To: Motor design
Subject: Kick-off, chain-drive stepper motor

A machine builder needs a 1.8 degree hybrid stepper motor with a shaft encoder and a chain sprocket, delivered as one tested unit. It drives a positioning chain directly, and the machine must notice a lost step. Volume is 20,000 a year. Factory cost should stay below 35 euros.

**Interfaces**
- NEMA 23 face: four M5 screws on a 47.14 mm square, pilot 38.1 mm across and 1.6 mm high.
- Cable chain of 3.7465 mm pitch: two 1.27 mm cables joined by 1.27 mm rungs. One turn moves it 18 pitches. Its centre plane lies 6.75 mm in front of the mounting face.
- One Micro-Fit 3.0 receptacle, two rows of five, on a short harness.
- The host supplies 24 V through two current-controlled bridges of up to 3.5 A, and 5 V for the encoder.

**Performance**
- Holding torque 1.1 N m; running torque 0.85 N m at low speed and 0.2 N m at 1,000 rpm.
- No more than 45 W from the 24 V supply.
- At least three encoder counts per step, and an index.
- 150 N across the shaft at the chain, 15 N along it either way.
- Bearing life of 10,000 hours at 1,000 rpm under those loads.

**Room and mass**
- At most 80 mm behind the mounting face and 22 mm in front.
- Inside a 57 mm square on three sides; the fourth is free for leads. The harness itself is excepted.
- At most 850 g.

**Surroundings**
- Indoor air up to 40 C, IP40.
- The motor bolts to an aluminium frame that cools at least as well as a 250 x 250 x 6 mm plate, cut away where the chain passes.

Choice of processes and suppliers is open.

# The design

**What the chain asks of the shaft**

Eighteen pitches of 3.7465 mm give a pitch circle of 3.7465 / sin 10° = 21.58 mm. The holding torque therefore pulls the chain with 1.1 / 0.01079 = 102 N. With 20 N of tension in each strand that makes 142 N, inside the 150 N allowed.

The chain plane is 6.75 mm from the mounting face, so I put the front bearing as far forward as the bell allows, 1 mm behind the face. Its centre is then 11.25 mm from the pull, and the rear bearing sits 42 mm further back. The front bearing carries 150 × 53.25 / 42 = 190 N and the rear one 40 N.

The 608 bearing, 8 × 22 × 7, is among the cheapest made, which suits the cost aim. With 93 N along the shaft as well, its equivalent load is about 260 N. A 3.3 kN rating then gives (3300 / 260)³, about 2,000 million turns, or 34,000 hours at 1,000 rpm.

The sprocket hub could face the motor or point away. Between the sprocket's rear disc and the bell's nose there are only 3.3 mm, and the hub needs 5.7 mm, so it points away. There a key also reaches its set screws.

The sprocket stops on a shoulder of a 6 mm shaft end. Two M2.5 screws at 0.4 N m press with about 0.4 / (0.2 × 0.0025) = 800 N each. Friction then holds roughly 1.0 N m, which is short of 1.1, so both screws bear on flats. The weakest shaft section is at these flats, where a 5.05 mm circle still fits. Torsion there is 1.1 N m / (π/16 × 5.05³ mm³) = 43 MPa, equivalent to 75 MPa in tension, against a yield of some 200 MPa for stainless 303. The 5.79 mm undercut at the shoulder is bent as well, but sees only 53 MPa. Even tripled at a notch, the front bearing's 34 MPa of reversing bending stays under the 240 MPa or so that 303 endures.

**Torque within 80 mm**

Two phases and 1.8° steps call for 360 / (4 × 1.8) = 50 rotor teeth. Eight stator poles stand 45° apart, which is 6.25 tooth pitches, so neighbouring poles are a quarter pitch out of step and belong to different phases. Each pole has six teeth.

I use two toothed cores, each 13 mm long and 34.8 mm across, with an axially magnetised neodymium ring of 2.5 mm between them. The rear core is turned half a pitch. At 1.1 N m the tooth surface carries 63 N over 2,840 mm², about 22 kPa. That needs a small air gap and strong current.

A second pair of cores would halve this stress. It would also add 28.5 mm and bring the unit to 99.5 mm behind the face, so it is out. I keep one pair and work for a gap of 0.1 mm.

The shaft runs through both cores, so a magnetic steel would short the magnet. Stainless 303 is practically non-magnetic and turns well.

Each pole carries 30 turns of 0.55 mm wire. A phase has 120 turns of about 94 mm, which gives 0.82 ohm. At 2.8 A both phases lose 13 W cold and 16 W at 80 C. Twice the turns would halve the current but quadruple the inductance. At speed 24 V would then do no more than 12 V does on this winding, and torque at 1,000 rpm is already scarce.

**Keeping a tenth of a millimetre of air**

The obvious way to join bells and stator is by the tie screws alone. An M3 screw in a 3.4 mm hole has 0.2 mm of play to each side, twice the air gap, so the rotor would rub. Instead each bell has a register of 34.99 mm that enters the stator's 35 mm bore. Register and bearing pocket are turned in one chucking.

The bore is honed and the rotor ground on its own journals. Fits, run-out and shaft bow together take about 0.07 mm at most, which leaves 0.03 mm.

A tube around the stator would cost another part and take width from the yoke, which, less the screw holes, is only 3.1 mm at its thinnest. The stack is therefore the housing, with bells at both ends and four M3 × 50 screws. Its corners are notched so that the 8.5 mm heads of the mounting screws fit.

The bearings slide in the bells. A wave washer behind the rear one pushes the rotor forward with 57 N nominally, and with 18 to 78 N over all tolerances but its own. Even 18 N outweighs the 15 N that may push the shaft back.

**Making 20,000**

Bells milled from bar would lose most of the metal as chips. Die casting in A380 gives the hollow, ribs and notches at once, and only fits, faces and holes are machined. Zinc would cast as well, but it would add about 130 g to roughly 90 g of bells and exceed the mass allowance.

The sheets are stamped from 0.5 mm electrical steel. One die blanks the rotor sheet at 34.9 mm out of the middle of the stator sheet; grinding and honing then open the gap. Half-sheared pegs lock the sheets together, and one pierced end sheet closes each stack.

One moulded insulator in glass-filled nylon serves both ends. Paper liners would insulate thinner, but they need separate end pieces to hold the turns.

The shaft and sprocket are turned from 303, and the sprocket's teeth are milled. Bearings, washer, shim, magnet, screws, code disc, optical module and connectors are bought.

**Encoder and leads**

An encoder with its own bearings needs a coupling and more length. I put a 200-cycle disc straight on the rear shaft, where the motor's bearings guide it. That gives 800 counts, four per step. The disc has 0.8 mm to each side in the module's slot. If a knock drives the washer solid, the rotor moves 0.55 mm at nominal sizes and the disc keeps 0.25 mm; the tolerances have still to be taken off.

The aluminium hub stops on a shaft shoulder, so nobody sets the disc's height. Base and cover are PBT.

Four motor leads are spliced to the windings, laced to the rear end turns and led out through a rubber grommet. Five encoder leads leave a latched housing on the same side. All nine end in the ten-way plug.

**Order of assembly**

The stator is stacked, honed, painted, insulated, wound and spliced. The cores are pressed on the shaft with the magnet bonded between them, the rotor is ground, and the bearings follow. Shim, washer and grommet go into the rear bell, then stator, rotor and front bell, and the tie screws are tightened to 0.9 N m. The magnet is magnetised only in the closed motor, so the rotor goes in without pulling to the side or collecting chips. Encoder and sprocket come last. Both can be changed without opening the motor.

**Check against the brief**

- Mounting face, chain plane, 18 pitches a turn and plug: met, with holes on 47.14 mm, a 38.1 × 1.6 mm pilot, 6.75 mm, 18 teeth and 2 × 5 ways.
- Room: met, with 71 of 80 mm behind the face, 19.5 of 22 mm in front and 56.4 of 57 mm across.
- Mass: expected at 730 g, to be weighed.
- Holding and running torque, and 0.2 N m at 1,000 rpm: to be tested. I expect about 0.25 N m at that speed.
- Phase current: met at 2.8 of 3.5 A.
- Supply power: to be tested. At 1,000 rpm and 0.25 N m it is 26 W at the shaft plus up to 16 W in the copper, and iron losses come on top. That leaves them 3 W of the 45 W; they must be worked out before release, and the current at speed cut if they need more.
- Encoder: met with 800 counts for the 600 asked and an index, on 5 V.
- Side load of 150 N: met, at 53 of 200 MPa where the shaft is bent and twisted most. 15 N along the shaft: met forwards, not shown rearwards. The margin against a rearward push falls to 3 N at the loosest fit, and to under 1 N if the shaft points upwards, as the turning parts then add about 2.4 N. Beyond that the washer only gives a little further. Its least force must be agreed with the supplier, or the shim thickened.
- Bearing life: met by calculation, about 34,000 hours against 10,000.
- 40 C air: to be tested. I expect 80 C in the winding on the stated frame. On a poorer mount the driver must halve the current at rest.
- IP40: expected for the motor body, where the front shaft gap is 0.6 mm, and to be tested. Missed at the encoder, whose case is open round its plug. The model still has that opening. Before release it must be closed, and the encoder must then pass the test with a 1 mm wire.
- Cost: not costed, and to be priced against 35 euros before release. Cast bells, the shared die, the common insulator and 608 bearings serve it.
- One tested unit: open; a final test must still be planned.

Three weak spots stay open. Only 0.03 mm of air gap remains at worst, so dirt on a register matters and each motor must be checked for rubbing. The sprocket's set screws have about 1.6 mm of thread, to be proved at 0.4 N m. Without current only the small detent torque holds the chain; the buyer must say whether that is enough.

design.py (build123d, millimetres) builds the pieces and their assembly, and ends with product, the parts list, where each made piece names the folder of its shop programs. Its other words: bodies: what moves as one, the first standing still; joins: how the copies of a body hold; joints: a tree, each at 0 in the pose drawn; flexible: thin and springy; cables: drawn only; order: each copy with the way it comes from, and how far; show: about six seconds of the product at work; stands: false if it is held, hung or bolted down; mounted: what a wall, door or bench holds; in_place: wound, tied or threaded where it sits; carries: the load of its use; yearly: how many are made in a year; spec: the ratings, loads, sizes and flows of such a product; drives: what moves each axis; tools: tool points with their payload; tolerances: datums, sizes and fits that matter, by piece. Part 1 of 2:

FILE: design.py
"""Hybrid stepper motor, NEMA 23, 1.8 degrees a step, with an optical encoder and a chain sprocket.

Every piece of the motor is built about the shaft's axis: z runs to the rear, y points up."""

from math import cos, dist, pi, radians, sin, sqrt, tan

from build123d import *


# Mounting face, to NEMA 23
FLANGE, FLANGE_T, FLANGE_R, FLANGE_EDGE = 56.4, 4.8, 4, 0.4
MOUNT_PITCH, MOUNT_D = 47.14, 5.2
PILOT_D, PILOT_H = 38.1, 1.6
RELIEF_W, RELIEF_H = 1.1, 0.07
RECESS_MOUTH_D, RECESS_FLOOR_D, RECESS_Z = 32, 29.6, 0.8
NOSE_D, NOSE_H, NOSE_R, SHAFT_HOLE_D, SHAFT_HOLE_EDGE = 25.2, 1.1, 0.9, 9, 0.4

# Body
FRONT_L, REAR_L = 9, 12
# The die gauges the strip and adds or drops a sheet, so that each stack is within 0.25 of its length
SHEET, STATOR_SHEETS = 0.5, 66
STACK_L = STATOR_SHEETS * SHEET
REAR_Z = FRONT_L + STACK_L
BODY_L = REAR_Z + REAR_L
MID_Z = FRONT_L + STACK_L / 2
SQUARE, NOTCH, NOTCH_R = 56, 18.8, 2.2
GROOVE_W, GROOVE_H = 2.8, 0.6
TIE_AT, TIE_D, TIE_L, TIE_HOLE_D = (-16, 23.7), 3, 50, 3.4
TIE_HEAD_D, TIE_HEAD_H, TIE_SINK_D = 6, 1.75, 7.6
TIE_PITCH, TIE_THREAD_L = 0.5, 20

# Inside of the bells
OUTER_DRAFT, INNER_DRAFT, CAST_R, STOCK = 1.3, 3, 0.6, 0.4
ROOM, ROOM_R, FRONT_ROOM_H, REAR_ROOM_H = 25.3, 3, 5.8, 9
BOSS_D, RIB_W, REGISTER_H, REGISTER_FOOT = 27.6, 3, 1.3, 0.5
CORED_D, CORED_H = 2.5, 6
TIE_LEAD_H, REAR_HOLE_D = 3, 11
LEAD_IN = 0.3

# Bearings 608, tight on the shaft and sliding in the bells
BEARING_BORE, BEARING_D, BEARING_W, INNER_RING_D = 8, 22, 7, 12.5
BALL_D, BALL_CIRCLE = 4, 15
POCKET_D, POCKET_R, POCKET_RELIEF_D, POCKET_RELIEF_H = BEARING_D + 0.01, 0.2, 16, 0.4
FRONT_BEARING_Z = 1
REAR_BEARING_Z = 2 * MID_Z - FRONT_BEARING_Z - BEARING_W
# The shaft's shoulders space the bearings. At the limits of stack, bells, shaft and bearings the washer is
# 0.44 to 1.45 high and presses with 78 to 18 N, so no shim is picked
WASHER_D, WASHER_BORE, WASHER_T, WASHER_GAP, WAVES = 21.6, 16, 0.25, 0.8, 3
SHIM_D, SHIM_BORE, SHIM_T = 21, 15, 0.5  # a hard seat for the washer
REAR_FLOOR_Z = REAR_BEARING_Z + BEARING_W + WASHER_GAP + SHIM_T

# Magnetic circuit: 8 poles of 6 teeth round 2 cores of 50 teeth
# The stator's bore is honed to H6; the rotor is ground on its journals to h6 and 0.02 of run-out. Register 0.021,
# pocket 0.013, outer ring 0.015, bearing 0.005, run-out 0.01 and the shaft's bow 0.007 take 0.07 of the gap at most
BORE, AIR_GAP, POLES = 35, 0.1, 8
REGISTER_D, BLANK_D = BORE - 0.01, BORE - AIR_GAP
POLE_TEETH, STATOR_PITCH = 6, 6.9
GAP_W, GAP_FLOOR_W, GAP_H = 1.2, 0.7, 1
STEM_W, SLOT_BACK, SHOE_BACK, SHOE_TIP, SLOT_R = 5.2, 24.3, 19.2, (6.2, 18.3), 0.3
ROTOR_D, ROTOR_TEETH, CORE_SHEETS = BORE - 2 * AIR_GAP, 50, 26
ROTOR_GAP_W, ROTOR_GAP_H = 1.3, 1.1
CORE_BORE, CORE_L = 10.5, CORE_SHEETS * SHEET
MAGNET_D, MAGNET_BORE, MAGNET_T = 32, 10.8, 2.5
# The front bearing holds the cores 0.4 off the front bell. They stand 1.5 off the rear one, and the washer is solid after 0.55
CORE_Z = FRONT_L + REGISTER_H + 0.4
PEG_D, PEG_TIGHT, PEG_H, STATOR_PEG_AT, ROTOR_PEG_AT = 2, 0.02, 0.25, (15.5, 23.5), (0, 11)

# Insulators and class B winding: on each pole 6 layers of 5 turns of 0.55 wire, 0.59 over its enamel; 0.82 ohm a phase
LINER_T, LINER_PLAY, LINER_L, LINER_END, LINER_DRAFT, RIDGE_H = 0.85, 0.03, 16.2, 5.7, 0.55, 0.25
PLATE_T, LIP_T, WALL_H = 0.8, 1.05, 3
RING_OUT, RING_T, CORD_SLOT_W = 24.7, 0.85, 0.9
PIN_D, PIN_H, PIN_AT = 1.2, 1.2, 26
WIRE_D, LAYER_TURNS, COIL_BUILD, COIL_PLAY, COIL_R = 0.55, 5, 3.6, 1.04, 0.5
COIL_IN, COIL_OUT = SHOE_BACK + COIL_PLAY + 0.03, SLOT_BACK - COIL_PLAY
COIL_MID, COIL_END = (COIL_IN + COIL_OUT) / 2, PLATE_T + COIL_BUILD
SPLICE_D, SPLICE_L, CORD_D = 2.2, 6, 0.5
SPLICE_POLES, END_COILS = (1, 7, 3, 4), (1, 7, 2, 4)  # no splice lies on poles 2 and 6, under the encoder's screws

SHAFT_OUT, SHAFT_REAR = 19.5, 13
END_D, TIP_CHAMFER = 6, 0.5
SHAFT_D = END_D - 0.008
JOURNAL_D, SEAT_D = BEARING_BORE + 0.004, CORE_BORE + 0.05  # k5 journals and a knurled seat
STEP_D, SHAFT_COLLAR_D, SHOULDER_D = 7.8, 11.8, 10  # stops for the hubs, the front core and the bearings
UNDERCUT_W, UNDERCUT_H, TAPER_L = 0.9, 0.1, 1
FLAT_H, FLAT_L = 0.8, 4
CENTRE_D, CENTRE_H = 2, 1  # centre hole in the rear end
ROTOR_ANGLE = 87

# Sprocket, for a cable chain of 0.1475 inch pitch: its 1.27 rungs lie in the gaps, its two 1.27 cables ride on the discs
CHAIN_PITCH, RUNG_D = 0.1475 * 25.4, 1.27
SPROCKET_Z, SPROCKET_TEETH, TIP_D = -14.8, 18, 23.5
PITCH_D = CHAIN_PITCH / sin(pi / SPROCKET_TEETH)
ROOT_D = PITCH_D - RUNG_D
TOOTH_W, TOOTH_TIP_W, TOOTH_TAPER_H, SEAT_R, FLANK = 1.5, 0.7, 1, 0.7, 35
DISC_D, DISC_T, HUB_D, HUB_L = 20.2, 1.6, 9.8, 5.7
TEETH_Z = HUB_L + DISC_T
SPROCKET_L = TEETH_Z + TOOTH_W + DISC_T
SET_D, SET_PITCH, SET_L, SET_Z, SET_ANGLES = 2.5, 0.45, 2.5, 2.5, (0, 90)  # the screws fill their holes
SET_SINK_D, EDGE = 3, 0.2

# Grommet
GROMMET_W, GROMMET_T, GROMMET_R, GROMMET_FRONT, GROMMET_BACK = 10.6, 1.2, 4, 7, 4.2
GROMMET_Z, GROMMET_HOLE_D, GROMMET_HOLE_BACK = 4.9, 4.2, 0.5
GROMMET_WAIST_D, LEAD_LEAN = 3.6, 6
NECK_W, NECK_L, NECK_TIGHT, CATCH_H, CATCH_T = 7, 3.1, 0.15, 0.5, 0.8

# Encoder, from the motor's rear face; ears to the kit's standard, 46.02 apart
CASE_W, CASE_TOP, CASE_R, CASE_L, CASE_EDGE = 30.6, 30.5, 6.5, 17, 0.8
BASE_T, SEAM, CASE_WALL, CASE_DRAFT = 2, 0.15, 1.5, 1
EAR_PITCH, EAR_D, EAR_T, EAR_SCREW_L = 46.02, 7.8, 3.5, 8
EAR_BOSS_D, EAR_BOSS_H = 5.6, 2
SHROUD_W, SHROUD_TOP, SHROUD_L, SHROUD_CHEEK, SHROUD_FOOT = 14, 32, 11, 28.5, 24.5
SHROUD_INSIDE = SHROUD_TOP - CASE_WALL - 0.2
WINDOW_W, WINDOW_TOP, WINDOW_H = 9, 30, 4
LATCH_NOTCH, SLOT_DRAFT, COVER_PAD_D, PLASTIC_R = 28.7, 2.5, 4.6, 0.4
GUIDE_PITCH, GUIDE_W, GUIDE_RAMP = 9, 1, 1.4
COLLAR_D, COLLAR_H, COLLAR_BORE = REAR_HOLE_D - 0.15, 1, 8.6
POST_PITCH, POST_Y, POST_D, POST_H = 20.8, 18, 6.4, 4.6
INSERT_D, INSERT_L = 3.5, 4
COVER_SCREW_D, COVER_SCREW_L, COVER_HEAD_D, COVER_HEAD_H, COVER_HOLE_D, COVER_SINK_D = 2.5, 16, 4.7, 1.5, 2.7, 5.6
MODULE_W, MODULE_IN, MODULE_OUT, MODULE_T, MODULE_SLOT = 26.6, 8, 21.5, 10.2, 1.8
STUD_PITCH, STUD_D, STUD_H, STUD_HOLE_D, STUD_HOLE_H = 9, 1.5, 1, 1.6, 1.2
CRUSH_R, CRUSH_TIGHT = 0.3, 0.04
CODE_D, CODE_BORE, CODE_T, CODE_Z = 25.4, 8, 0.2, 7.4
CODE_HUB_D, CODE_HUB_L, CODE_SPIGOT_H, CODE_SET_Z, CODE_ANGLE = 11.4, 5.2, 0.8, 2.6, 180
PINS, PIN_PITCH, PIN_W, PIN_GRIP, PIN_L, PIN_Z = 5, 2.54, 0.64, 0.04, 6.5, 12.7
SOCKET_W, SOCKET_L, SOCKET_T, SOCKET_WAY, SOCKET_FLOOR, SOCKET_FUNNEL = 13.4, 14, 3.3, 1.9, 0.8, 0.45
ARM_W, ARM_T, ARM_GAP, BARB_H, BARB_PLAY = 4, 0.7, 1.6, 0.65, 0.1

# Harness plug, Micro-Fit 3.0 receptacle of 2 x 5 ways
WAY_PITCH, PLUG_W, PLUG_H, PLUG_BODY_L, PLUG_L = 3, 15.85, 6.85, 6.9, 13.4
PLUG_RIM_H, PLUG_RIM_T, SILO_W, WAY_W, WAY_MOUTH_W, LATCH_W = 0.7, 0.8, 2.4, 1.7, 2.3, 3.4
PIP_D, PIP_H, PIP_Y = 0.8, 0.1, 3.6
CONTACT_L, PLUG_CONTACT_Y, WAY_MOUTH_L = 9, 5.5, 3
LANCE_W, LANCE_L, LANCE_H, LANCE_WINDOW = 0.8, 1.5, 0.35, (1, 2.1)
WAYS = [(x * WAY_PITCH, z * WAY_PITCH / 2) for z in (1, -1) for x in (2, 1, 0, -1, -2)]
LEAD_D, LEAD_BEND = 1.5, 5

# Places
TIE_HEAD_Z = (TIE_SINK_D - TIE_D) / 2 - TIE_HEAD_H
COVER_HEAD_Z = CASE_L - (COVER_SINK_D - COVER_SCREW_D) / 2 + COVER_HEAD_H
HUB_Z = BODY_L + CODE_Z + CODE_T
SHOULDERS = (SPROCKET_Z + SPROCKET_L, FRONT_BEARING_Z + BEARING_W, REAR_BEARING_Z, HUB_Z - CODE_SPIGOT_H)
PIN_X = [(k - PINS // 2) * PIN_PITCH for k in range(PINS)]
SOCKET_CONTACT_Y = MODULE_OUT + SOCKET_FLOOR + CONTACT_L / 2
MOTOR = Plane((0, 0, FLANGE / 2), x_dir=(-1, 0, 0), z_dir=(0, 1, 0)).location
ROTOR = MOTOR * Rot(0, 0, ROTOR_ANGLE)
ENCODER = MOTOR * Pos(0, 0, BODY_L)
PLUG = Location((20.2, 37.2, 83.2), (-9, 10, -101.5))
UP = (Align.CENTER, Align.CENTER, Align.MIN)


def turned(points, angle):
    """Points (x, y) or (x, y, corner radius), turned about the axis."""
    c, s = cos(radians(angle)), sin(radians(angle))
    return [(x * c - y * s, x * s + y * c, *rest) for x, y, *rest in points]


def all_round(points, count):
    return [p for k in range(count) for p in turned(points, k * 360 / count)]


def mirrored(points):
    return [(-x, y, *rest) for x, y, *rest in reversed(points)]


def outline(points, plane=Plane.XY):
    """A face through points (x, y) or (x, y, corner radius)."""
    if sum(a[0] * b[1] - b[0] * a[1] for a, b in zip(points, points[1:] + points[:1])) < 0:
        points = points[::-1]
    with BuildSketch() as sketch:
        Polygon(*[p[:2] for p in points], align=None)
        for radius in sorted({p[2] for p in points if p[2:]}):
            corners = [p[:2] for p in points if p[2:] == (radius,)]
            fillet([v for v in sketch.vertices() if any(dist((v.X, v.Y), c) < 1e-6 for c in corners)], radius)
    return plane * sketch.sketch


def section(points):
    """A half section (radius, z) to revolve."""
    return outline(points, Plane.XZ)


def level(z):
    return Plane.XY.offset(z)


def lean(height, angle):
    return height * tan(radians(angle))


def octagon(apothem, *radius):
    return all_round([(lean(apothem, 180 / POLES), apothem, *radius)], POLES)


def notched_square(grow=0, grooved=False):
    """The body's outline, with room at each corner for the mounting screws."""
    side, notch = SQUARE / 2 + grow, NOTCH + grow
    corner = [(side, notch, NOTCH_R + grow), (notch, notch, NOTCH_R - grow), (notch, side, NOTCH_R + grow)]
    groove = [(GROOVE_W / 2, side), (0, side - GROOVE_H, 1.5), (-GROOVE_W / 2, side)]
    return all_round(corner + groove * grooved, 4)


def pole_gaps():
    """The five gaps between the teeth of the top pole."""
    half = [(GAP_W / 2, BORE / 2 - 0.3), (GAP_W / 2, BORE / 2 + 0.3), (GAP_FLOOR_W / 2, BORE / 2 + GAP_H, 0.25)]
    return [turned(half + mirrored(half), (k - POLE_TEETH / 2) * STATOR_PITCH) for k in range(1, POLE_TEETH)]


def rotor_gap():
    half = [(ROTOR_GAP_W / 2, BLANK_D / 2 + 0.01), (ROTOR_GAP_W / 2, ROTOR_D / 2 - 0.3), (GAP_FLOOR_W / 2, ROTOR_D / 2 - ROTOR_GAP_H, 0.25)]
    return half + mirrored(half)


def slot_wall(inset, end):
    """From the top pole's shoe along its stem to the middle of the slot's back, standing inset off the steel."""
    slope = (SHOE_BACK - SHOE_TIP[1]) / (SHOE_TIP[0] - STEM_W / 2)
    stem, back = STEM_W / 2 + inset, SLOT_BACK - inset
    shoe = [(x, SHOE_BACK - slope * (x - STEM_W / 2) + inset * sqrt(1 + slope**2)) for x in (end, stem)]
    return [*shoe, (stem, back), (lean(back, 180 / POLES), back)]


def both_poles(wall):
    """That wall, carried on round the slot to the next pole's shoe."""
    return wall + turned(mirrored(wall[:-1]), -360 / POLES)


def winding_slot():
    tip, root, head, back = slot_wall(0, SHOE_TIP[0])
    return both_poles([(tip[0] * 0.85, tip[1] * 0.85), (*tip, SLOT_R), root, head, back])


def liner_walls(depth):
    """Outer face, inner face and the two ridges of a slot liner, at a depth in the stack.

    The ridges run slantwise over its edges at the slot's mouth; the mould parts there."""
    inset, share = LINER_PLAY + lean(depth, LINER_DRAFT), 0.05 + 0.9 * depth / LINER_L
    wall = lambda thickness, back: both_poles(slot_wall(inset + thickness, LINER_END + RIDGE_H - back))
    ridges = wall(share * LINER_T, 0)
    return wall(0, share * RIDGE_H), wall(LINER_T, (1 - share) * RIDGE_H), (ridges[0], ridges[-1])


def sprocket_gap():
    centre = ROOT_D / 2 + SEAT_R
    vertex, mouth = centre - SEAT_R / sin(radians(FLANK)), TIP_D / 2 + 0.3
    return [(vertex, 0, SEAT_R), (mouth, -lean(mouth - vertex, FLANK)), (mouth, lean(mouth - vertex, FLANK))]


def case_outline(inset=0, z=0):
    """The encoder's outline: round about the shaft, square with round corners at the plug."""
    half, top, radius = CASE_W / 2 - inset, CASE_TOP - inset, CASE_R - inset
    with BuildSketch() as sketch:
        with BuildLine():
            FilletPolyline((half, 0), (half, top), (-half, top), (-half, 0), radius=radius)
            ThreePointArc((-half, 0), (0, -half), (half, 0))
        make_face()
    return level(z) * sketch.sketch


def span(half_w, y0, y1):
    return [(-half_w, y0), (half_w, y0), (half_w, y1), (-half_w, y1)]


def bell_room(face, floor, out):
    """A bell's hollow round the end turns, with the bearing boss and its eight ribs standing in it; out is +1 or -1 toward the stack."""
    mouth, tip = face + out * STOCK, face + out * (REGISTER_H + STOCK)
    with BuildSketch(level(tip)) as star:
        Circle(BOSS_D / 2)
        with PolarLocations(0, POLES // 2, angular_range=180):
            RectangleRounded(REGISTER_D + 2 * STOCK + 0.2, RIB_W, 0.5)
        fillet([v for v in star.vertices() if dist((v.X, v.Y), (0, 0)) < BOSS_D / 2 + 0.1], CAST_R + 0.5)
    with BuildPart() as boss:
        extrude(star.sketch, abs(tip - floor), dir=(0, 0, -out), taper=-2)
    with BuildPart() as room:
        loft([outline(octagon(ROOM - lean(out * (face - z), INNER_DRAFT), ROOM_R), level(z)) for z in (floor, mouth)], ruled=True)
        add(boss.part, mode=Mode.SUBTRACT)
        fillet(room.faces().sort_by(Axis.Z)[(out - 1) // 2].edges(), CAST_R)
    return boss.part, room.part


def front_casting():
    """The front bell as it leaves the die; the mounting face is z = 0 and the die parts at the flange's edge."""
    top, (boss, room) = FRONT_L + STOCK, bell_room(FRONT_L, FRONT_L - FRONT_ROOM_H, 1)
    grow, pilot = (FLANGE - SQUARE) / 2, PILOT_D / 2 + STOCK
    square = lambda inset, z: outline(all_round([(FLANGE / 2 - inset, FLANGE / 2 - inset, FLANGE_R - inset)], 4), level(z))
    with BuildPart() as bell:
        loft([square(FLANGE_EDGE + STOCK, -STOCK), square(0, FLANGE_EDGE), square(lean(FLANGE_T - FLANGE_EDGE, OUTER_DRAFT), FLANGE_T)], ruled=True)
        loft([outline(notched_square(grow - lean(z - FLANGE_EDGE, OUTER_DRAFT)), level(z)) for z in (FLANGE_T, top)], ruled=True)
        revolve(section([(0, 0), (pilot + 0.1, 0), (pilot, -PILOT_H - STOCK), (0, -PILOT_H - STOCK)]), Axis.Z)
        flare = (RECESS_MOUTH_D - RECESS_FLOOR_D) / 2 / (PILOT_H + RECESS_Z)
        recess = [(0, -PILOT_H - STOCK), (RECESS_MOUTH_D / 2 + flare * STOCK, -PILOT_H - STOCK), (RECESS_FLOOR_D / 2, RECESS_Z, 0.4)]
        recess += [(NOSE_D / 2 + 0.2, RECESS_Z, 0.4), (NOSE_D / 2, -NOSE_H - STOCK, NOSE_R), (0, -NOSE_H - STOCK)]
        revolve(section(recess), Axis.Z, mode=Mode.SUBTRACT)
        add(boss)
        add(room, mode=Mode.SUBTRACT)
        pocket, tip = POCKET_D / 2 - STOCK, top + REGISTER_H
        revolve(section([(0, FRONT_BEARING_Z + STOCK), (pocket - 0.4, FRONT_BEARING_Z + STOCK, 0.8), (pocket, tip), (0, tip)]), Axis.Z, mode=Mode.SUBTRACT)
        with Locations(*[(x, y, top - CORED_H) for x, y in all_round([TIE_AT], 4)]):
            Cone(CORED_D / 2, CORED_D / 2 + 0.25, CORED_H, align=UP, mode=Mode.SUBTRACT)
        with Locations(level(-STOCK)), GridLocations(MOUNT_PITCH, MOUNT_PITCH, 2, 2):
            Cone(MOUNT_D / 2 - 0.25, MOUNT_D / 2 - 0.55, FLANGE_T + STOCK, align=UP, mode=Mode.SUBTRACT)
    return bell.part


def bell_seats(face, floor, out, hole_d):
    """What one chucking cuts from a bell: the face on the stack, the register in its bore, the bearing pocket and the shaft's hole."""
    tip, foot, far, back = face + out * REGISTER_H, face - out * REGISTER_FOOT, face + out * 3, floor - out * 5
    register, pocket, relief = REGISTER_D / 2, POCKET_D / 2, floor - out * POCKET_RELIEF_H
    return section([
        (0, back), (hole_d / 2, back), (hole_d / 2, relief), (POCKET_RELIEF_D / 2 - POCKET_RELIEF_H, relief), (POCKET_RELIEF_D / 2, floor),
        (pocket, floor, POCKET_R), (pocket, tip - out * LEAD_IN), (pocket + LEAD_IN, tip), (register - LEAD_IN, tip), (register, tip - out * LEAD_IN),
        (register, foot, 0.4), (register + 2, foot), (register + 2, face), (FLANGE, face), (FLANGE, far), (0, far),
    ])


def make_front_bell():
    pilot = PILOT_D / 2
    with BuildPart() as bell:
        add(front_casting())
        revolve(bell_seats(FRONT_L, FRONT_BEARING_Z, 1, SHAFT_HOLE_D), Axis.Z, mode=Mode.SUBTRACT)
        face = [(0, -3), (FLANGE, -3), (FLANGE, 0), (pilot + RELIEF_W, 0), (pilot + 0.2, RELIEF_H), (pilot, RELIEF_H), (pilot, EDGE - PILOT_H), (pilot - EDGE, -PILOT_H)]
        face += [(NOSE_D / 2 + 1, -PILOT_H), (NOSE_D / 2 + 1, -NOSE_H), (0, -NOSE_H)]
        revolve(section(face), Axis.Z, mode=Mode.SUBTRACT)
        with Locations(Rot(180, 0, 0)):
            with GridLocations(MOUNT_PITCH, MOUNT_PITCH, 2, 2):
                CounterSinkHole(MOUNT_D / 2, MOUNT_D / 2 + EDGE, counter_sink_angle=90)
        with Locations(*[Pos(x, y) * Rot(180, 0, 0) for x, y in all_round([TIE_AT], 4)]):
            CounterSinkHole(TIE_HOLE_D / 2, TIE_SINK_D / 2, counter_sink_angle=90)
        with Locations(level(-NOSE_H)):
            Cone(SHAFT_HOLE_D / 2 + SHAFT_HOLE_EDGE, SHAFT_HOLE_D / 2 - SHAFT_HOLE_EDGE, 2 * SHAFT_HOLE_EDGE, align=UP, mode=Mode.SUBTRACT)
    return bell.part


def rear_casting():
    """The rear bell as it leaves the die; z = 0 lies on the stack."""
    floor, (boss, room) = REAR_FLOOR_Z - REAR_Z, bell_room(0, REAR_ROOM_H, -1)
    with BuildPart() as bell:
        loft([outline(notched_square(-lean(z, OUTER_DRAFT)), level(z)) for z in (-STOCK, REAR_L)], ruled=True)
        fillet(bell.faces().sort_by(Axis.Z)[-1].edges(), 0.5)
        add(boss)
        add(room, mode=Mode.SUBTRACT)
        with Locations(level(REAR_ROOM_H - EAR_BOSS_H)), GridLocations(EAR_PITCH, 1, 2, 1):
            Cone(EAR_BOSS_D / 2, EAR_BOSS_D / 2 + 0.2, EAR_BOSS_H, align=UP)
        pocket, tip = POCKET_D / 2 - STOCK, -STOCK - REGISTER_H
        revolve(section([(0, floor - STOCK), (pocket - 0.4, floor - STOCK, 0.8), (pocket, tip), (0, tip)]), Axis.Z, mode=Mode.SUBTRACT)
        extrude(grommet_notch(), amount=-6, mode=Mode.SUBTRACT)
        add(tie_leads(), mode=Mode.SUBTRACT)
    return bell.part


def tie_leads():
    """Cored holes that lead the tie screws to their threads."""
    with BuildPart() as leads:
        with Locations(*[(x, y, -STOCK) for x, y in all_round([TIE_AT], 4)]):
            Cone(TIE_HOLE_D / 2 + 0.2, TIE_HOLE_D / 2, TIE_LEAD_H + STOCK, align=UP)
    return leads.part


def grommet_notch():
    """The drafted U in the rear bell's top wall, seen from above."""
    half, end = NECK_W / 2, GROMMET_Z + NECK_W / 2
    mouth = half + lean(end + STOCK, INNER_DRAFT)
    return outline([(-mouth, STOCK), (mouth, STOCK), (half, -end, half - 0.1), (-half, -end, half - 0.1)], Plane((0, SQUARE / 2 + 1, 0), x_dir=(1, 0, 0), z_dir=(0, 1, 0)))


def make_rear_bell():
    """All six threads go right through, so that no screw can run out of thread."""
    with BuildPart() as bell:
        add(rear_casting())
        revolve(bell_seats(0, REAR_FLOOR_Z - REAR_Z, -1, REAR_HOLE_D), Axis.Z, mode=Mode.SUBTRACT)
        with Locations(*all_round([TIE_AT], 4), *all_round([(EAR_PITCH / 2, 0)], 2)):
            Hole(TIE_D / 2)
    return bell.part


def stator_face():
    with BuildSketch() as sheet:
        add(outline(notched_square(grooved=True)))
        Circle(BORE / 2, mode=Mode.SUBTRACT)
        with PolarLocations(0, POLES):
            for punch in (winding_slot(), *pole_gaps()):
                add(outline(punch), mode=Mode.SUBTRACT)
        with Locations(*all_round([TIE_AT], 4)):
            Circle(TIE_HOLE_D / 2, mode=Mode.SUBTRACT)
    return sheet.sketch


def rotor_face():
    with BuildSketch() as sheet:
        Circle(ROTOR_D / 2)
        Circle(CORE_BORE / 2, mode=Mode.SUBTRACT)
        with PolarLocations(0, ROTOR_TEETH):
            add(outline(rotor_gap()), mode=Mode.SUBTRACT)
    return sheet.sketch


def lamination(face, peg_at, pierced):
    """Half-sheared pegs lock each sheet into the next; a stack's end sheet is pierced instead."""
    with BuildPart() as sheet:
        extrude(face, SHEET)
        with Locations(*all_round([peg_at], 4)):
            if not pierced:
                Cylinder((PEG_D + PEG_TIGHT) / 2, SHEET + PEG_H, align=UP)
            Cylinder(PEG_D / 2, SHEET if pierced else PEG_H, align=UP, mode=Mode.SUBTRACT)
    return sheet.part


def make_stator_lamination():
    return lamination(stator_face(), STATOR_PEG_AT, False)


def make_stator_end_lamination():
    return lamination(stator_face(), STATOR_PEG_AT, True)


def make_rotor_lamination():
    return lamination(rotor_face(), ROTOR_PEG_AT, False)


def make_rotor_end_lamination():
    return lamination(rotor_face(), ROTOR_PEG_AT, True)


def make_insulator():
    """z = 0 lies on the stack; the liners reach into the slots, lips and ring hold the end turns."""
    inner = slot_wall(LINER_PLAY + LINER_T, LINER_END)
    outer = slot_wall(LINER_PLAY + LINER_T - LIP_T, LINER_END)
    cord, ring_in = CORD_SLOT_W / 2, RING_OUT - RING_T
    lip = [(cord, outer[1][1]), outer[1], outer[0], inner[0], inner[1], (cord, inner[1][1])]
    plate = [*lip[:3], *inner, (lean(RING_OUT, 180 / POLES), RING_OUT), (0, RING_OUT), (0, ring_in), (cord, ring_in)]
    with BuildPart() as pole:
        extrude(outline(plate), PLATE_T)
        crown = [e for e in pole.faces().sort_by(Axis.Z)[-1].edges() if abs(e.center().X - inner[1][0]) < 1e-6]
        chamfer(crown, 0.2)
        extrude(outline(lip, level(PLATE_T - 0.3)), COIL_BUILD + 0.3, taper=1)
        mirror(about=Plane.YZ)
    with BuildPart() as liner:
        ends = {-depth: liner_walls(depth) for depth in (0, LINER_L)}
        loft([outline([first, *back, last, *face[::-1]], level(z)) for z, (back, face, (first, last)) in ends.items()], ruled=True)
    with BuildPart() as insulator:
        extrude(outline(octagon(RING_OUT), level(PLATE_T)), WALL_H, taper=1)
        extrude(outline(octagon(ring_in), level(PLATE_T)), WALL_H, taper=-1, mode=Mode.SUBTRACT)
        with PolarLocations(0, POLES):
            add(pole.part)
            add(liner.part)
        with Locations(level(PLATE_T)), PolarLocations(PIN_AT, POLES, 180 / POLES):
            Cone(PIN_D / 2, PIN_D / 2 - 0.07, WALL_H + PIN_H, align=UP)
    return insulator.part


def make_coil():
    """The top pole's coil, about the middle of the stack; each ridge is a turn of the outer layer."""
    turn = (COIL_OUT - COIL_IN) / LAYER_TURNS
    wide, long = STEM_W + 2 * COIL_PLAY, STACK_L + 2 * PLATE_T
    with BuildPart() as coil:
        with BuildSketch(Plane.XZ.offset(-COIL_OUT)):
            RectangleRounded(wide + 2 * COIL_BUILD, long + 2 * COIL_BUILD, COIL_R + COIL_BUILD)
        one = extrude(amount=turn, mode=Mode.PRIVATE)
        one = one.chamfer(turn / 3, None, [e for f in one.faces().filter_by(Axis.Y) for e in f.edges()])
        with Locations(*[(0, -k * turn, 0) for k in range(LAYER_TURNS)]):
            add(one)
        with BuildSketch(Plane.XZ.offset(-COIL_OUT)):
            RectangleRounded(wide, long, COIL_R)
        extrude(amount=COIL_OUT - COIL_IN, mode=Mode.SUBTRACT)
    return coil.part


def make_lead_splice():
    with BuildPart() as splice:
        Cylinder(SPLICE_D / 2, SPLICE_L, rotation=(0, 90, 0))
        chamfer(splice.edges().filter_by(GeomType.CIRCLE), 0.3)
    return splice.part


def make_lacing_tie():
    """A turn of cord under the top pole's end turns and over the splice; z = 0 lies on the stack."""
    half = (COIL_OUT - COIL_IN + CORD_D) / 2 + 0.03
    foot, head = PLATE_T - CORD_D / 2, COIL_END + SPLICE_D + CORD_D / 2
    loop = outline([(COIL_MID - half, foot, 0.3), (COIL_MID + half, foot, 0.3), (COIL_MID + half, head, 1.4), (COIL_MID - half, head, 1.4)], Plane.YZ).wire()
    with BuildPart() as tie:
        with BuildSketch(Plane(loop @ 0, z_dir=loop % 0)):
            Circle(CORD_D / 2)
        sweep(path=loop)
    return tie.part


def shaft_profile(stock=0):
    """(radius, z) from the front tip to the collar, and on from there to the rear tip; stock lies on the diameters that are ground."""
    end, journal, step, collar, seat = SHAFT_D / 2 + stock, JOURNAL_D / 2 + stock, STEP_D / 2, SHAFT_COLLAR_D / 2, SEAT_D / 2
    sprocket, front_bearing, rear_bearing, hub = SHOULDERS
    tail, first, last = BODY_L + SHAFT_REAR, FRONT_BEARING_Z - EDGE, rear_bearing + BEARING_W + EDGE
    front = [(end - TIP_CHAMFER, -SHAFT_OUT), (end, TIP_CHAMFER - SHAFT_OUT), (end, sprocket), (step, sprocket)]
    front += [(step, first - TAPER_L), (journal, first), (journal, front_bearing), (collar, front_bearing)]
    rear = [(collar, CORE_Z), (seat, CORE_Z), (seat, rear_bearing - TAPER_L), (SHOULDER_D / 2, rear_bearing), (journal, rear_bearing), (journal, last)]
    rear += [(step, last + TAPER_L), (step, hub), (end, hub), (end, tail - TIP_CHAMFER), (end - TIP_CHAMFER, tail)]
    return front, rear


def undercuts():
    """(diameter at the floor, z of the shoulder, way to the shaft's tip) of the grooves in which the grinding runs out."""
    return [(d - 2 * UNDERCUT_H, z, way) for d, z, way in zip((SHAFT_D, JOURNAL_D, JOURNAL_D, SHAFT_D), SHOULDERS, (-1, -1, 1, 1))]


def make_shaft():
    (front, rear), tail = shaft_profile(), BODY_L + SHAFT_REAR
    with BuildPart() as shaft:
        revolve(section([(0, -SHAFT_OUT), *front, *rear, (CENTRE_D / 2, tail), (0, tail - CENTRE_H)]), Axis.Z)
        for d, z, way in undercuts():
            revolve(section([(d / 2, z), (d / 2 + 1, z), (d / 2 + 1, z + way * UNDERCUT_W), (d / 2, z + way * UNDERCUT_W)]), Axis.Z, mode=Mode.SUBTRACT)
        with Locations(*[Rot(0, 0, angle) * Pos(SHAFT_D / 2, 0, SPROCKET_Z + SET_Z) for angle in SET_ANGLES]):
            Box(2 * FLAT_H, SHAFT_D, FLAT_L, mode=Mode.SUBTRACT)
    return shaft.part


def ring(outside, bore, length, edge=0):
    with BuildPart() as part:
        Cylinder(outside / 2, length, align=UP)
        Hole(bore / 2)
        if edge:
            chamfer(part.edges().filter_by(GeomType.CIRCLE), edge)
    return part.part


def make_magnet():
    return ring(MAGNET_D, MAGNET_BORE, MAGNET_T, EDGE)


def make_bearing_inner_ring():
    with BuildPart() as inner_ring:
        add(ring(INNER_RING_D, BEARING_BORE, BEARING_W, LEAD_IN))
        with Locations((0, 0, BEARING_W / 2)):
            Torus(BALL_CIRCLE / 2, BALL_D / 2 + 0.02, mode=Mode.SUBTRACT)
    return inner_ring.part


def make_bearing_outer_ring():
    """With its shields; the balls are one ring"""
    inner, land, outer, sunk, shield = INNER_RING_D / 2 + 0.15, BEARING_D / 2 - 2.2, BEARING_D / 2, 0.3, 0.7
    half = [(land, shield), (inner, shield), (inner, sunk), (land, sunk), (land, 0), (outer - LEAD_IN, 0), (outer, LEAD_IN)]
    with BuildPart() as outer_ring:
        revolve(section(half + [(r, BEARING_W - z) for r, z in reversed(half)]), Axis.Z)
        with Locations((0, 0, BEARING_W / 2)):
            Torus(BALL_CIRCLE / 2, BALL_D / 2)
    return outer_ring.part


def make_shim():
    return ring(SHIM_D, SHIM_BORE, SHIM_T)


def make_wave_washer():
    """Drawn 0.1 into the bearing and the shim that it presses apart."""
    swing, steps = (WASHER_GAP - WASHER_T) / 2 + 0.1, 8
    wave = lambda d: Edge.make_spline([
        Vector(*turned([(d / 2, 0)], k * 360 / WAVES / steps)[0], (WASHER_GAP - WASHER_T) / 2 + swing * sin(2 * pi * k / steps)) for k in range(steps + 1)
    ])
    with BuildPart() as washer:
        one = Solid.extrude(Face.make_surface_from_curves(wave(WASHER_BORE), wave(WASHER_D)), (0, 0, WASHER_T))
        with PolarLocations(0, WAVES):
            add(one)
    return washer.part


def countersunk_screw(d, length, head_d, head_h):
    """Cross recess; z = 0 is the top of the head, the shank points to -z."""
    rim, arm = head_h - (head_d - d) / 2, 0.3 * head_d
    with BuildPart() as screw:
        revolve(section([(0, 0), (head_d / 2, 0), (head_d / 2, -rim), (d / 2, -head_h), (d / 2, 0.3 - length), (d / 2 - 0.3, -length), (0, -length)]), Axis.Z)
        for plane in (Plane.XZ, Plane.YZ):
            extrude(outline([(-arm, 0), (arm, 0), (arm / 3, -0.6 * d), (-arm / 3, -0.6 * d)], plane), d / 8, both=True, mode=Mode.SUBTRACT)
        loft([outline(all_round([(r, 0)], 4), level(z)) for r, z in ((0.7 * arm, 0), (0.25 * arm, -0.55 * d))], ruled=True, mode=Mode.SUBTRACT)
    return screw.part


def make_tie_screw():
    return countersunk_screw(TIE_D, TIE_L, TIE_HEAD_D, TIE_HEAD_H)


def make_cover_screw():
    return countersunk_screw(COVER_SCREW_D, COVER_SCREW_L, COVER_HEAD_D, COVER_HEAD_H)


def make_ear_screw():
    """ISO 7380, M3."""
    with BuildPart() as screw:
        revolve(section([(0, 1.65), (1.7, 1.65, 1), (2.85, 0.4), (2.85, 0), (1.5, 0), (1.5, 0.35 - EAR_SCREW_L), (1.15, -EAR_SCREW_L), (0, -EAR_SCREW_L)]), Axis.Z)
        with BuildSketch(level(1.65)):
            RegularPolygon(1, 6, major_radius=False)
        extrude(amount=-1.1, mode=Mode.SUBTRACT)
    return screw.part


def make_set_screw():
    """ISO 4026, M2.5."""
    with BuildPart() as screw:
        revolve(section([(0, 0), (SET_D / 2, 0), (SET_D / 2, 0.3 - SET_L), (SET_D / 2 - 0.3, -SET_L), (0, -SET_L)]), Axis.Z)
        with BuildSketch():
            RegularPolygon(0.65, 6, major_radius=False)
        extrude(amount=-1, mode=Mode.SUBTRACT)
    return screw.part


def make_insert():
    with BuildPart() as insert:
        with Locations((0, 0, -INSERT_L)):
            add(ring(INSERT_D, COVER_SCREW_D, INSERT_L))
    return insert.part


def sprocket_profile():
    """(radius, z) from the hub's end to the face toward the motor."""
    hub, disc, tip, side = HUB_D / 2, DISC_D / 2, TIP_D / 2, (TOOTH_W - TOOTH_TIP_W) / 2
    front = [(disc - EDGE, HUB_L), (disc, HUB_L + EDGE), (disc, TEETH_Z), (tip - TOOTH_TAPER_H, TEETH_Z), (tip, TEETH_Z + side)]
    return [(hub - EDGE, 0), (hub, EDGE), (hub, HUB_L), *front, *[(r, HUB_L + SPROCKET_L - z) for r, z in reversed(front)]]


def bore_profile(z0, z1):
    return [(END_D / 2 + LEAD_IN, z1), (END_D / 2, z1 - LEAD_IN), (END_D / 2, z0 + LEAD_IN), (END_D / 2 + LEAD_IN, z0)]


def set_screw_hole(hub_d):
    """Along x from the axis, countersunk where it leaves the hub."""
    with BuildPart() as hole:
        mouth = [(hub_d / 2 - (SET_SINK_D - SET_D) / 2, SET_D / 2), (hub_d / 2 + EDGE, SET_SINK_D / 2 + EDGE), (hub_d / 2 + EDGE, 0)]
        revolve(outline([(0, 0), (0, SET_D / 2), *mouth]), Axis.X)
    return hole.part


def make_sprocket():
    hole = set_screw_hole(HUB_D)
    with BuildPart() as sprocket:
        revolve(section(sprocket_profile() + bore_profile(0, SPROCKET_L)), Axis.Z)
        with BuildSketch(level(TEETH_Z)):
            with PolarLocations(0, SPROCKET_TEETH):
                add(outline(sprocket_gap()))
        extrude(amount=TOOTH_W, mode=Mode.SUBTRACT)
        with Locations(*[Rot(0, 0, angle) * Pos(0, 0, SET_Z) for angle in SET_ANGLES]):
            add(hole, mode=Mode.SUBTRACT)
    return sprocket.part


def grommet_hole():
    mouth, top, bottom = GROMMET_HOLE_D / 2, GROMMET_T, -NECK_L - CATCH_T
    with BuildPart() as hole:
        revolve(section([(0, bottom), (mouth, bottom), (GROMMET_WAIST_D / 2, 0), (mouth, top), (0, top)]), Axis.Z)
    return hole.part


def make_grommet():
    """Squeezed in its notch, its waist snug on the four leads; z = 0 lies on the rear bell, y points to the front."""
    half, neck, front = GROMMET_W / 2, NECK_W / 2 + NECK_TIGHT, GROMMET_Z + NECK_TIGHT
    mouth, hole = neck + lean(front + neck, INNER_DRAFT), grommet_hole()
    with BuildPart() as grommet:
        extrude(outline([(-half, GROMMET_FRONT, 0.8), (-half, -GROMMET_BACK, GROMMET_R), (half, -GROMMET_BACK, GROMMET_R), (half, GROMMET_FRONT, 0.8)]), GROMMET_T)
        fillet(grommet.faces().sort_by(Axis.Z)[-1].edges(), 0.4)
        extrude(outline([(-mouth, front), (-neck, -neck, neck - 0.1), (neck, -neck, neck - 0.1), (mouth, front)]), -(SQUARE / 2 - ROOM))
        with BuildSketch(level(ROOM - SQUARE / 2)):
            Circle(neck)
            split(bisect_by=Plane.XZ.offset(-0.5))
        extrude(amount=SQUARE / 2 - ROOM - NECK_L)
        with BuildSketch(level(-NECK_L)):
            Circle(NECK_W / 2 + CATCH_H)
            split(bisect_by=Plane.XZ.offset(-0.5))
        extrude(amount=-CATCH_T)
        with Locations((0, -GROMMET_HOLE_BACK)):
            add(hole, mode=Mode.SUBTRACT)
    return grommet.part


def shroud_window():
    with BuildPart() as window:
        extrude(outline(span(WINDOW_W / 2, WINDOW_TOP - WINDOW_H, WINDOW_TOP)), POST_H - CASE_WALL, taper=2)
    return window.part


def crush_stud():
    """A peg with three ribs that are tight in the module's hole."""
    with BuildPart() as stud:
        Cylinder(STUD_D / 2, STUD_H - EDGE, align=UP)
        with PolarLocations(STUD_HOLE_D / 2 + CRUSH_TIGHT - CRUSH_R, 3):
            Cylinder(CRUSH_R, STUD_H - LEAD_IN, align=UP)
        with Locations((0, 0, STUD_H - EDGE)):
            Cone(STUD_D / 2, STUD_D / 2 - EDGE, EDGE, align=UP)
    return stud.part


def make_encoder_base():
    lip, half = CASE_WALL + 0.15, SHROUD_W / 2
    shroud = [(half - CASE_WALL, SHROUD_CHEEK), (half, SHROUD_CHEEK), (half, SHROUD_TOP)]
    shroud += mirrored(shroud) + [(CASE_WALL - half, SHROUD_INSIDE), (half - CASE_WALL, SHROUD_INSIDE)]
    sill, stud = PIN_Z - SOCKET_T / 2 - ARM_GAP - ARM_T - SEAM, crush_stud()
    with BuildPart() as base:
        extrude(case_outline(lip), BASE_T + 1)
        extrude(case_outline(lip + 1), BASE_T + 1, mode=Mode.SUBTRACT)
        extrude(case_outline(), BASE_T)
        with BuildSketch():
            SlotOverall(EAR_PITCH + EAR_D, EAR_D)
        extrude(amount=BASE_T)
        with GridLocations(EAR_PITCH, 1, 2, 1):
            Cylinder(EAR_D / 2, EAR_T, align=UP)
            Hole(TIE_HOLE_D / 2)
        extrude(outline(span(half, SHROUD_FOOT, SHROUD_TOP)), POST_H, taper=CASE_DRAFT)
        extrude(outline(shroud), SHROUD_L, taper=CASE_DRAFT)
        extrude(outline(span(ARM_W / 2 + 2 * SEAM, SHROUD_INSIDE - 1, SHROUD_TOP + 1), level(sill)), SHROUD_L - sill, taper=-SLOT_DRAFT, mode=Mode.SUBTRACT)
        add(shroud_window(), mode=Mode.SUBTRACT)
        with Locations((0, POST_Y, BASE_T)):
            Box(POST_PITCH, STUD_HOLE_D + 0.2, POST_H - BASE_T, align=UP)
            with Locations((0, 0, POST_H - BASE_T)), GridLocations(STUD_PITCH, 1, 2, 1):
                add(stud)
            with GridLocations(POST_PITCH, 1, 2, 1):
                Cylinder(POST_D / 2, POST_H - BASE_T, align=UP)
                Hole(INSERT_D / 2)
        revolve(section([(0, 0), (COLLAR_D / 2, 0), (COLLAR_D / 2, LEAD_IN - COLLAR_H), (COLLAR_D / 2 - LEAD_IN, -COLLAR_H), (0, -COLLAR_H)]), Axis.Z)
        Hole(COLLAR_BORE / 2)
    return base.part


def cover_room():
    """The cover's hollow and its opening for the shroud and the plug, with two pads that press on the module and two ribs that guide the plug.

    The roof reaches past the module's pins, so that a plug turned over stops on its latch before it touches them."""
    rim, roof, pad, guide = BASE_T + SEAM, CASE_L - CASE_WALL, COVER_PAD_D / 2, PIN_Z + SOCKET_T / 2 + SEAM
    edge = LATCH_NOTCH - lean(CASE_WALL, SLOT_DRAFT)
    flare = lambda z: lean(guide - z, SLOT_DRAFT)
    opening = lambda inner, z: outline(span(SOCKET_W / 2 + SEAM + flare(z), inner, CASE_TOP + EDGE + flare(z)), level(z))
    rib = [(MODULE_OUT + 1, roof), (MODULE_OUT + 1 + EDGE, guide), (edge - GUIDE_RAMP, guide), (edge, roof)]
    with BuildPart() as room:
        loft([case_outline(CASE_WALL + lean(z - rim, CASE_DRAFT), z) for z in (rim, roof)], ruled=True)
        with Locations((0, POST_Y, POST_H + MODULE_T)), GridLocations(POST_PITCH, 1, 2, 1):
            Cylinder(pad, roof - POST_H - MODULE_T, align=UP, mode=Mode.SUBTRACT)
        fillet(room.faces().sort_by(Axis.Z)[-1].edges(), PLASTIC_R)
        loft([opening(SHROUD_FOOT, rim), opening(SHROUD_FOOT, roof)], ruled=True)
        loft([opening(edge, roof), opening(LATCH_NOTCH, CASE_L)], ruled=True)
        for side in (-1, 1):
            extrude(outline(rib, Plane.YZ.offset(side * GUIDE_PITCH / 2)), GUIDE_W / 2, both=True, mode=Mode.SUBTRACT)
    return room.part


def make_encoder_cover():
    rim = BASE_T + SEAM
    with BuildPart() as cover:
        loft([case_outline(lean(z - rim, CASE_DRAFT), z) for z in (rim, CASE_L)], ruled=True)
        fillet(cover.faces().sort_by(Axis.Z)[-1].edges(), CASE_EDGE)
        add(cover_room(), mode=Mode.SUBTRACT)
        with Locations((0, POST_Y, CASE_L)), GridLocations(POST_PITCH, 1, 2, 1):
            CounterSinkHole(COVER_HOLE_D / 2, COVER_SINK_D / 2, CASE_L - POST_H - MODULE_T, 90)
    return cover.part


def code_hub_profile():
    """(radius, z); the disc lies under z = 0."""
    spigot, hub = CODE_BORE / 2 - 0.02, CODE_HUB_D / 2
    return [(spigot - EDGE, -CODE_SPIGOT_H), (spigot, EDGE - CODE_SPIGOT_H), (spigot, 0), (hub - EDGE, 0), (hub, EDGE), (hub, CODE_HUB_L - EDGE), (hub - EDGE, CODE_HUB_L)]


def make_encoder_hub():
    hole = set_screw_hole(CODE_HUB_D)
    with BuildPart() as hub:
        revolve(section(code_hub_profile() + bore_profile(-CODE_SPIGOT_H, CODE_HUB_L)), Axis.Z)
        with Locations((0, 0, CODE_SET_Z)):
            add(hole, mode=Mode.SUBTRACT)
    return hub.part


def make_code_disc():
    return ring(CODE_D, CODE_BORE, CODE_T)


def make_optical_module():
    """Emitter and detector on either side of the disc's slot, with five pointed pins."""
    side = [(MODULE_W / 4, MODULE_IN), (MODULE_W / 2, POST_Y - 3.5), (MODULE_W / 2, MODULE_OUT, 1)]
    jaw = [(MODULE_SLOT / 2, CODE_D / 2 + 0.6), (MODULE_SLOT / 2, MODULE_IN + LEAD_IN), (MODULE_SLOT / 2 + LEAD_IN, MODULE_IN)]
    with BuildPart() as module:
        extrude(outline(side + mirrored(side), level(POST_H)), MODULE_T)
        extrude(outline([(y, CODE_Z + CODE_T / 2 + z) for z, y in jaw + mirrored(jaw)], Plane.YZ), MODULE_W / 2, both=True, mode=Mode.SUBTRACT)
        with Locations((0, POST_Y, POST_H)):
            with GridLocations(POST_PITCH, 1, 2, 1):
                Hole(COVER_HOLE_D / 2)
            with GridLocations(STUD_PITCH, 1, 2, 1):
                Cylinder(STUD_HOLE_D / 2, STUD_HOLE_H, align=UP, mode=Mode.SUBTRACT)
        with Locations((0, MODULE_OUT + PIN_L / 2, PIN_Z)), GridLocations(PIN_PITCH, 1, PINS, 1):
            Box(PIN_W, PIN_L, PIN_W)
        chamfer([e for tip in module.faces().group_by(Axis.Y)[-1] for e in tip.edges()], EDGE)
    return module.part


def contact(width, mating):
    """A crimp socket along y, its mouth at the end that mating (+1 or -1) names, with a lance that locks it in its way."""
    with BuildPart() as part:
        Box(width, CONTACT_L, width)
        with Locations((0, mating * (CONTACT_L - PIN_L) / 2, 0)):
            Box(PIN_W - PIN_GRIP, PIN_L, PIN_W - PIN_GRIP, mode=Mode.SUBTRACT)
        extrude(outline([(-mating, width / 2), ((LANCE_L - 1) * mating, width / 2), (-mating, width / 2 + LANCE_H)], Plane.YZ), LANCE_W / 2, both=True)
    return part.part


def make_encoder_contact():
    return contact(SOCKET_WAY - 0.1, -1)


def make_plug_contact():
    return contact(WAY_W - 0.1, 1)


def make_encoder_plug():
    """Five ways at 2.54 pitch; y = 0 lies on the module. Its finger latch keys it, and hooks behind the base's shroud."""
    under, catch, tip = -SOCKET_T / 2, SHROUD_INSIDE - BARB_PLAY - MODULE_OUT, SOCKET_L - 1
    inner, outer = under - ARM_GAP, under - ARM_GAP - ARM_T
    latch = [(0.5, under), (0.5, outer), (catch - 1.8, outer), (catch - 0.3, outer - BARB_H), (catch, outer - BARB_H), (catch, outer)]
    latch += [(tip, outer), (tip, inner), (1.7, inner), (1.7, under)]
    with BuildPart() as housing:
        Box(SOCKET_W, SOCKET_L, SOCKET_T, align=(Align.CENTER, Align.MIN, Align.CENTER))
        extrude(outline(latch, Plane.YZ), ARM_W / 2, both=True)
        with Locations((0, tip, 0)), GridLocations(SOCKET_W + 1, 1, 2, 1):
            Box(1, 4, SOCKET_T)
        with GridLocations(PIN_PITCH, 1, PINS, 1):
            Box(PIN_W + 0.3, SOCKET_L, PIN_W + 0.3, mode=Mode.SUBTRACT)
            with Locations((0, SOCKET_FLOOR, 0)):
                Box(SOCKET_WAY, SOCKET_L, SOCKET_WAY, align=(Align.CENTER, Align.MIN, Align.CENTER), mode=Mode.SUBTRACT)
            with Locations((0, SOCKET_FLOOR + CONTACT_L / 2, 0)):
                Box(*LANCE_WINDOW, SOCKET_T, align=UP, mode=Mode.SUBTRACT)
        chamfer([e for mouth in housing.faces().sort_by(Axis.Y)[0].inner_wires() for e in mouth.edges()], SOCKET_FUNNEL)
    return housing.part

def make_harness_plug():
    """y = 0 is the leads' side; cut corners on the silos key it, and the latch lies underneath."""
    back, half, cut, under = (Align.CENTER, Align.MIN, Align.CENTER), SILO_W / 2, 0.55, -PLUG_H / 2
    keyed = [(-half, -half), (half, -half), (half, half - cut), (half - cut, half), (cut - half, half), (-half, half - cut)]
    latch = [(-0.4, under - 1.1), (2.2, under - 1.1), (2.2, under), (4.8, under), (4.8, under - 1.1), (10.6, under - 1.1), (10.6, under - 0.3), (11.2, under - 0.3)]
    latch += [(12.3, under - 1.4), (12.3, under - 1.8), (6, under - 2.5), (1.2, under - 2.1), (0.6, under - 2.6), (-0.4, under - 2.6)]
    with BuildPart() as plug:
        Box(PLUG_W, PLUG_BODY_L, PLUG_H, align=back)
        Box(PLUG_W, PLUG_RIM_T, PLUG_H + 2 * PLUG_RIM_H, align=back)
        extrude(outline(latch, Plane.YZ), LATCH_W / 2, both=True)
        for k, (x, z) in enumerate(WAYS):
            silo = keyed if k in (2, 5, 8, 9) else span(half, -half, half)
            extrude(outline(silo, Plane.XZ.shift_origin((x, 0, z))), -PLUG_L)
        with Locations((0, PIP_Y, PLUG_H / 2 - PIP_H)):
            Cylinder(PIP_D / 2, PIP_H, align=UP, mode=Mode.SUBTRACT)
        with Locations((0, 0, WAY_PITCH / 2)):
            Box(2 * WAY_PITCH, PLUG_L - 0.3, SILO_W - 2 * cut, align=back)
        with Locations(*[(x, 0, z) for x, z in WAYS]):
            Box(WAY_W, PLUG_L, WAY_W, align=back, mode=Mode.SUBTRACT)
            Box(WAY_MOUTH_W, WAY_MOUTH_L, WAY_MOUTH_W, align=back, mode=Mode.SUBTRACT)
            with Locations((0, PLUG_CONTACT_Y, 0)):
                Box(*LANCE_WINDOW, WAY_W / 2 + LANCE_H, align=UP, mode=Mode.SUBTRACT)
    return plug.part


def pole(k, z=0):
    """Poles count from the top one."""
    return MOTOR * Rot(0, 0, k * 360 / POLES) * Pos(0, 0, z)


def core(k):
    """The rear core stands half a tooth pitch round."""
    return ROTOR * Rot(0, 0, k * 180 / ROTOR_TEETH) * Pos(0, 0, CORE_Z + k * (CORE_L + MAGNET_T))


def set_screw_on(radius, angle, z):
    return ROTOR * Rot(0, 0, angle) * Pos(radius + SET_L, 0, z) * Rot(0, 90, 0)


if __name__ == "__main__":
    stator_lamination, rotor_lamination, rotor_end_lamination = make_stator_lamination(), make_rotor_lamination(), make_rotor_end_lamination()
    insulator, coil, splice, lacing = make_insulator(), make_coil(), make_lead_splice(), make_lacing_tie()
    inner_ring, outer_ring = make_bearing_inner_ring(), make_bearing_outer_ring()
    tie_screw, set_screw, ear_screw, cover_screw, insert = make_tie_screw(), make_set_screw(), make_ear_screw(), make_cover_screw(), make_insert()
    encoder_contact, plug_contact = make_encoder_contact(), make_plug_contact()
    assembly = Compound(children=[
        MOTOR * make_front_bell(),  # Front bell-1
        MOTOR * Pos(0, 0, REAR_Z) * make_rear_bell(),  # Rear bell-1
        *[MOTOR * Pos(0, 0, FRONT_L + k * SHEET) * stator_lamination for k in range(STATOR_SHEETS - 1)],  # Stator lamination
        MOTOR * Pos(0, 0, REAR_Z - SHEET) * make_stator_end_lamination(),  # Stator end lamination-1
        MOTOR * Pos(0, 0, FRONT_L) * Rot(0, 180, 0) * insulator,  # Insulator-1
        MOTOR * Pos(0, 0, REAR_Z) * insulator,  # Insulator-2
        *[pole(k, MID_Z) * coil for k in range(POLES)],  # Coil
        *[pole(k, REAR_Z) * Pos(0, COIL_MID, COIL_END + SPLICE_D / 2) * splice for k in SPLICE_POLES],  # Lead splice
        *[pole(k, REAR_Z) * lacing for k in SPLICE_POLES],  # Lacing tie
        MOTOR * Pos(0, SQUARE / 2, REAR_Z + GROMMET_Z) * Rot(-90, 0, 0) * make_grommet(),  # Grommet-1
        *[MOTOR * Pos(x, y, TIE_HEAD_Z) * Rot(180, 0, 20) * tie_screw for x, y in all_round([TIE_AT], 4)],  # Tie screw
        ROTOR * make_shaft(),  # Shaft-1
        *[core(c) * Pos(0, 0, k * SHEET) * rotor_lamination for c in (0, 1) for k in range(CORE_SHEETS - 1)],  # Rotor lamination
        *[core(c) * Pos(0, 0, CORE_L - SHEET) * rotor_end_lamination for c in (0, 1)],  # Rotor end lamination
        ROTOR * Pos(0, 0, CORE_Z + CORE_L) * make_magnet(),  # Rotor magnet-1
        *[ROTOR * Pos(0, 0, z) * inner_ring for z in (FRONT_BEARING_Z, REAR_BEARING_Z)],  # Bearing inner ring
        *[MOTOR * Pos(0, 0, z) * outer_ring for z in (FRONT_BEARING_Z, REAR_BEARING_Z)],  # Bearing outer ring
        MOTOR * Pos(0, 0, REAR_BEARING_Z + BEARING_W) * make_wave_washer(),  # Wave washer-1
        MOTOR * Pos(0, 0, REAR_FLOOR_Z - SHIM_T) * make_shim(),  # Shim-1
        ROTOR * Pos(0, 0, SPROCKET_Z) * make_sprocket(),  # Sprocket-1
        *[set_screw_on(SHAFT_D / 2 - FLAT_H, angle, SPROCKET_Z + SET_Z) * set_screw for angle in SET_ANGLES],  # Set screw
        ENCODER * make_encoder_base(),  # Encoder base-1
        *[ENCODER * Pos(side * EAR_PITCH / 2, 0, EAR_T) * ear_screw for side in (-1, 1)],  # Ear screw
        *[ENCODER * Pos(side * POST_PITCH / 2, POST_Y, POST_H) * insert for side in (-1, 1)],  # Insert
        ROTOR * Rot(0, 0, CODE_ANGLE) * Pos(0, 0, HUB_Z) * make_encoder_hub(),  # Encoder hub-1
        set_screw_on(SHAFT_D / 2, CODE_ANGLE, HUB_Z + CODE_SET_Z) * set_screw,  # Set screw-3
        ROTOR * Pos(0, 0, BODY_L + CODE_Z) * make_code_disc(),  # Code disc-1
        ENCODER * make_optical_module(),  # Encoder module-1
        ENCODER * make_encoder_cover(),  # Encoder cover-1
        *[ENCODER * Pos(side * POST_PITCH / 2, POST_Y, COVER_HEAD_Z) * cover_screw for side in (-1, 1)],  # Cover screw
        ENCODER * Pos(0, MODULE_OUT, PIN_Z) * make_encoder_plug(),  # Encoder plug-1
        *[ENCODER * Pos(x, SOCKET_CONTACT_Y, PIN_Z) * encoder_contact for x in PIN_X],  # Encoder contact
        PLUG * make_harness_plug(),  # Harness plug-1
        *[PLUG * Pos(x, PLUG_CONTACT_Y, z) * plug_contact for x, z in WAYS[1:]],  # Plug contact
    ])


def at(frame, *point):
    return (frame * Pos(*point)).position


def cable(d, finish, corners, bend):
    """A wire from corner to corner, with bends of that radius."""
    ways = [(b - a).normalized() for a, b in zip(corners, corners[1:])]
    stations = [(corners[0], ways[0])]
    for corner, before, after in zip(corners[1:], ways, ways[1:]):
        turn = radians(before.get_angle(after))
        reach, middle = bend * tan(turn / 2), corner + (after - before).normalized() * bend * (1 / cos(turn / 2) - 1)
        stations += [(corner - before * reach, before), *[(middle, (before + after).normalized())] * (turn > 0.9), (corner + after * reach, after)]
    stations.append((corners[-1], ways[-1]))
    return {"d": d, "finish": finish, "through": [["frame", [round(v, 3) for v in p], [round(v, 3) for v in way]] for p, way in stations]}


def into_plug(way, straight):
    x, z = WAYS[way]
    return [at(PLUG, x, -straight, z), at(PLUG, x, PLUG_CONTACT_Y - CONTACT_L / 2, z)]


def motor_lead(colour, k, way, rise):
    """From the splice on pole k over the end turns, up through the grommet and into the plug; the far leads pass over the near splices."""
    side, far = (1 if k < POLES // 2 else -1), k not in (1, POLES - 1)
    low, high, lane = COIL_END + SPLICE_D / 2, COIL_END + SPLICE_D + CORD_D + LEAD_D / 2, COIL_MID - LEAD_D
    half, z = lean(COIL_MID, 180 / POLES), GROMMET_Z + GROMMET_HOLE_BACK + LEAD_D * (far - 0.5)
    corners = [at(pole(k, REAR_Z), side * SPLICE_L / 2, COIL_MID, low)]
    if far:
        corners += [at(pole(j, REAR_Z), side * half, COIL_MID, low) for j in range(k, side % POLES, -side)]
        corners.append(at(pole(side, REAR_Z), -side * 3.5, COIL_MID, high))
    corners.append(at(pole(0, REAR_Z), -side * (COIL_MID * sqrt(2) - lane), lane, high if far else low))
    corners += [at(pole(0, REAR_Z), -side * LEAD_D / 2, y, z + lean(SQUARE / 2 - y, LEAD_LEAN)) for y in (lane, SQUARE / 2 + rise)]
    return cable(LEAD_D, colour + " plastic", corners + into_plug(way, 3.4), LEAD_BEND)


def encoder_lead(colour, pin, way, rise, loop):
    """Up from the encoder's plug, and in a free loop over to the harness plug."""
    start = [at(ENCODER, PIN_X[pin], y, PIN_Z) for y in (SOCKET_CONTACT_Y + CONTACT_L / 2, SHROUD_TOP + rise)]
    return cable(LEAD_D, colour + " plastic", start + [Vector(p) for p in loop] + into_plug(way, 5), LEAD_BEND + 2)
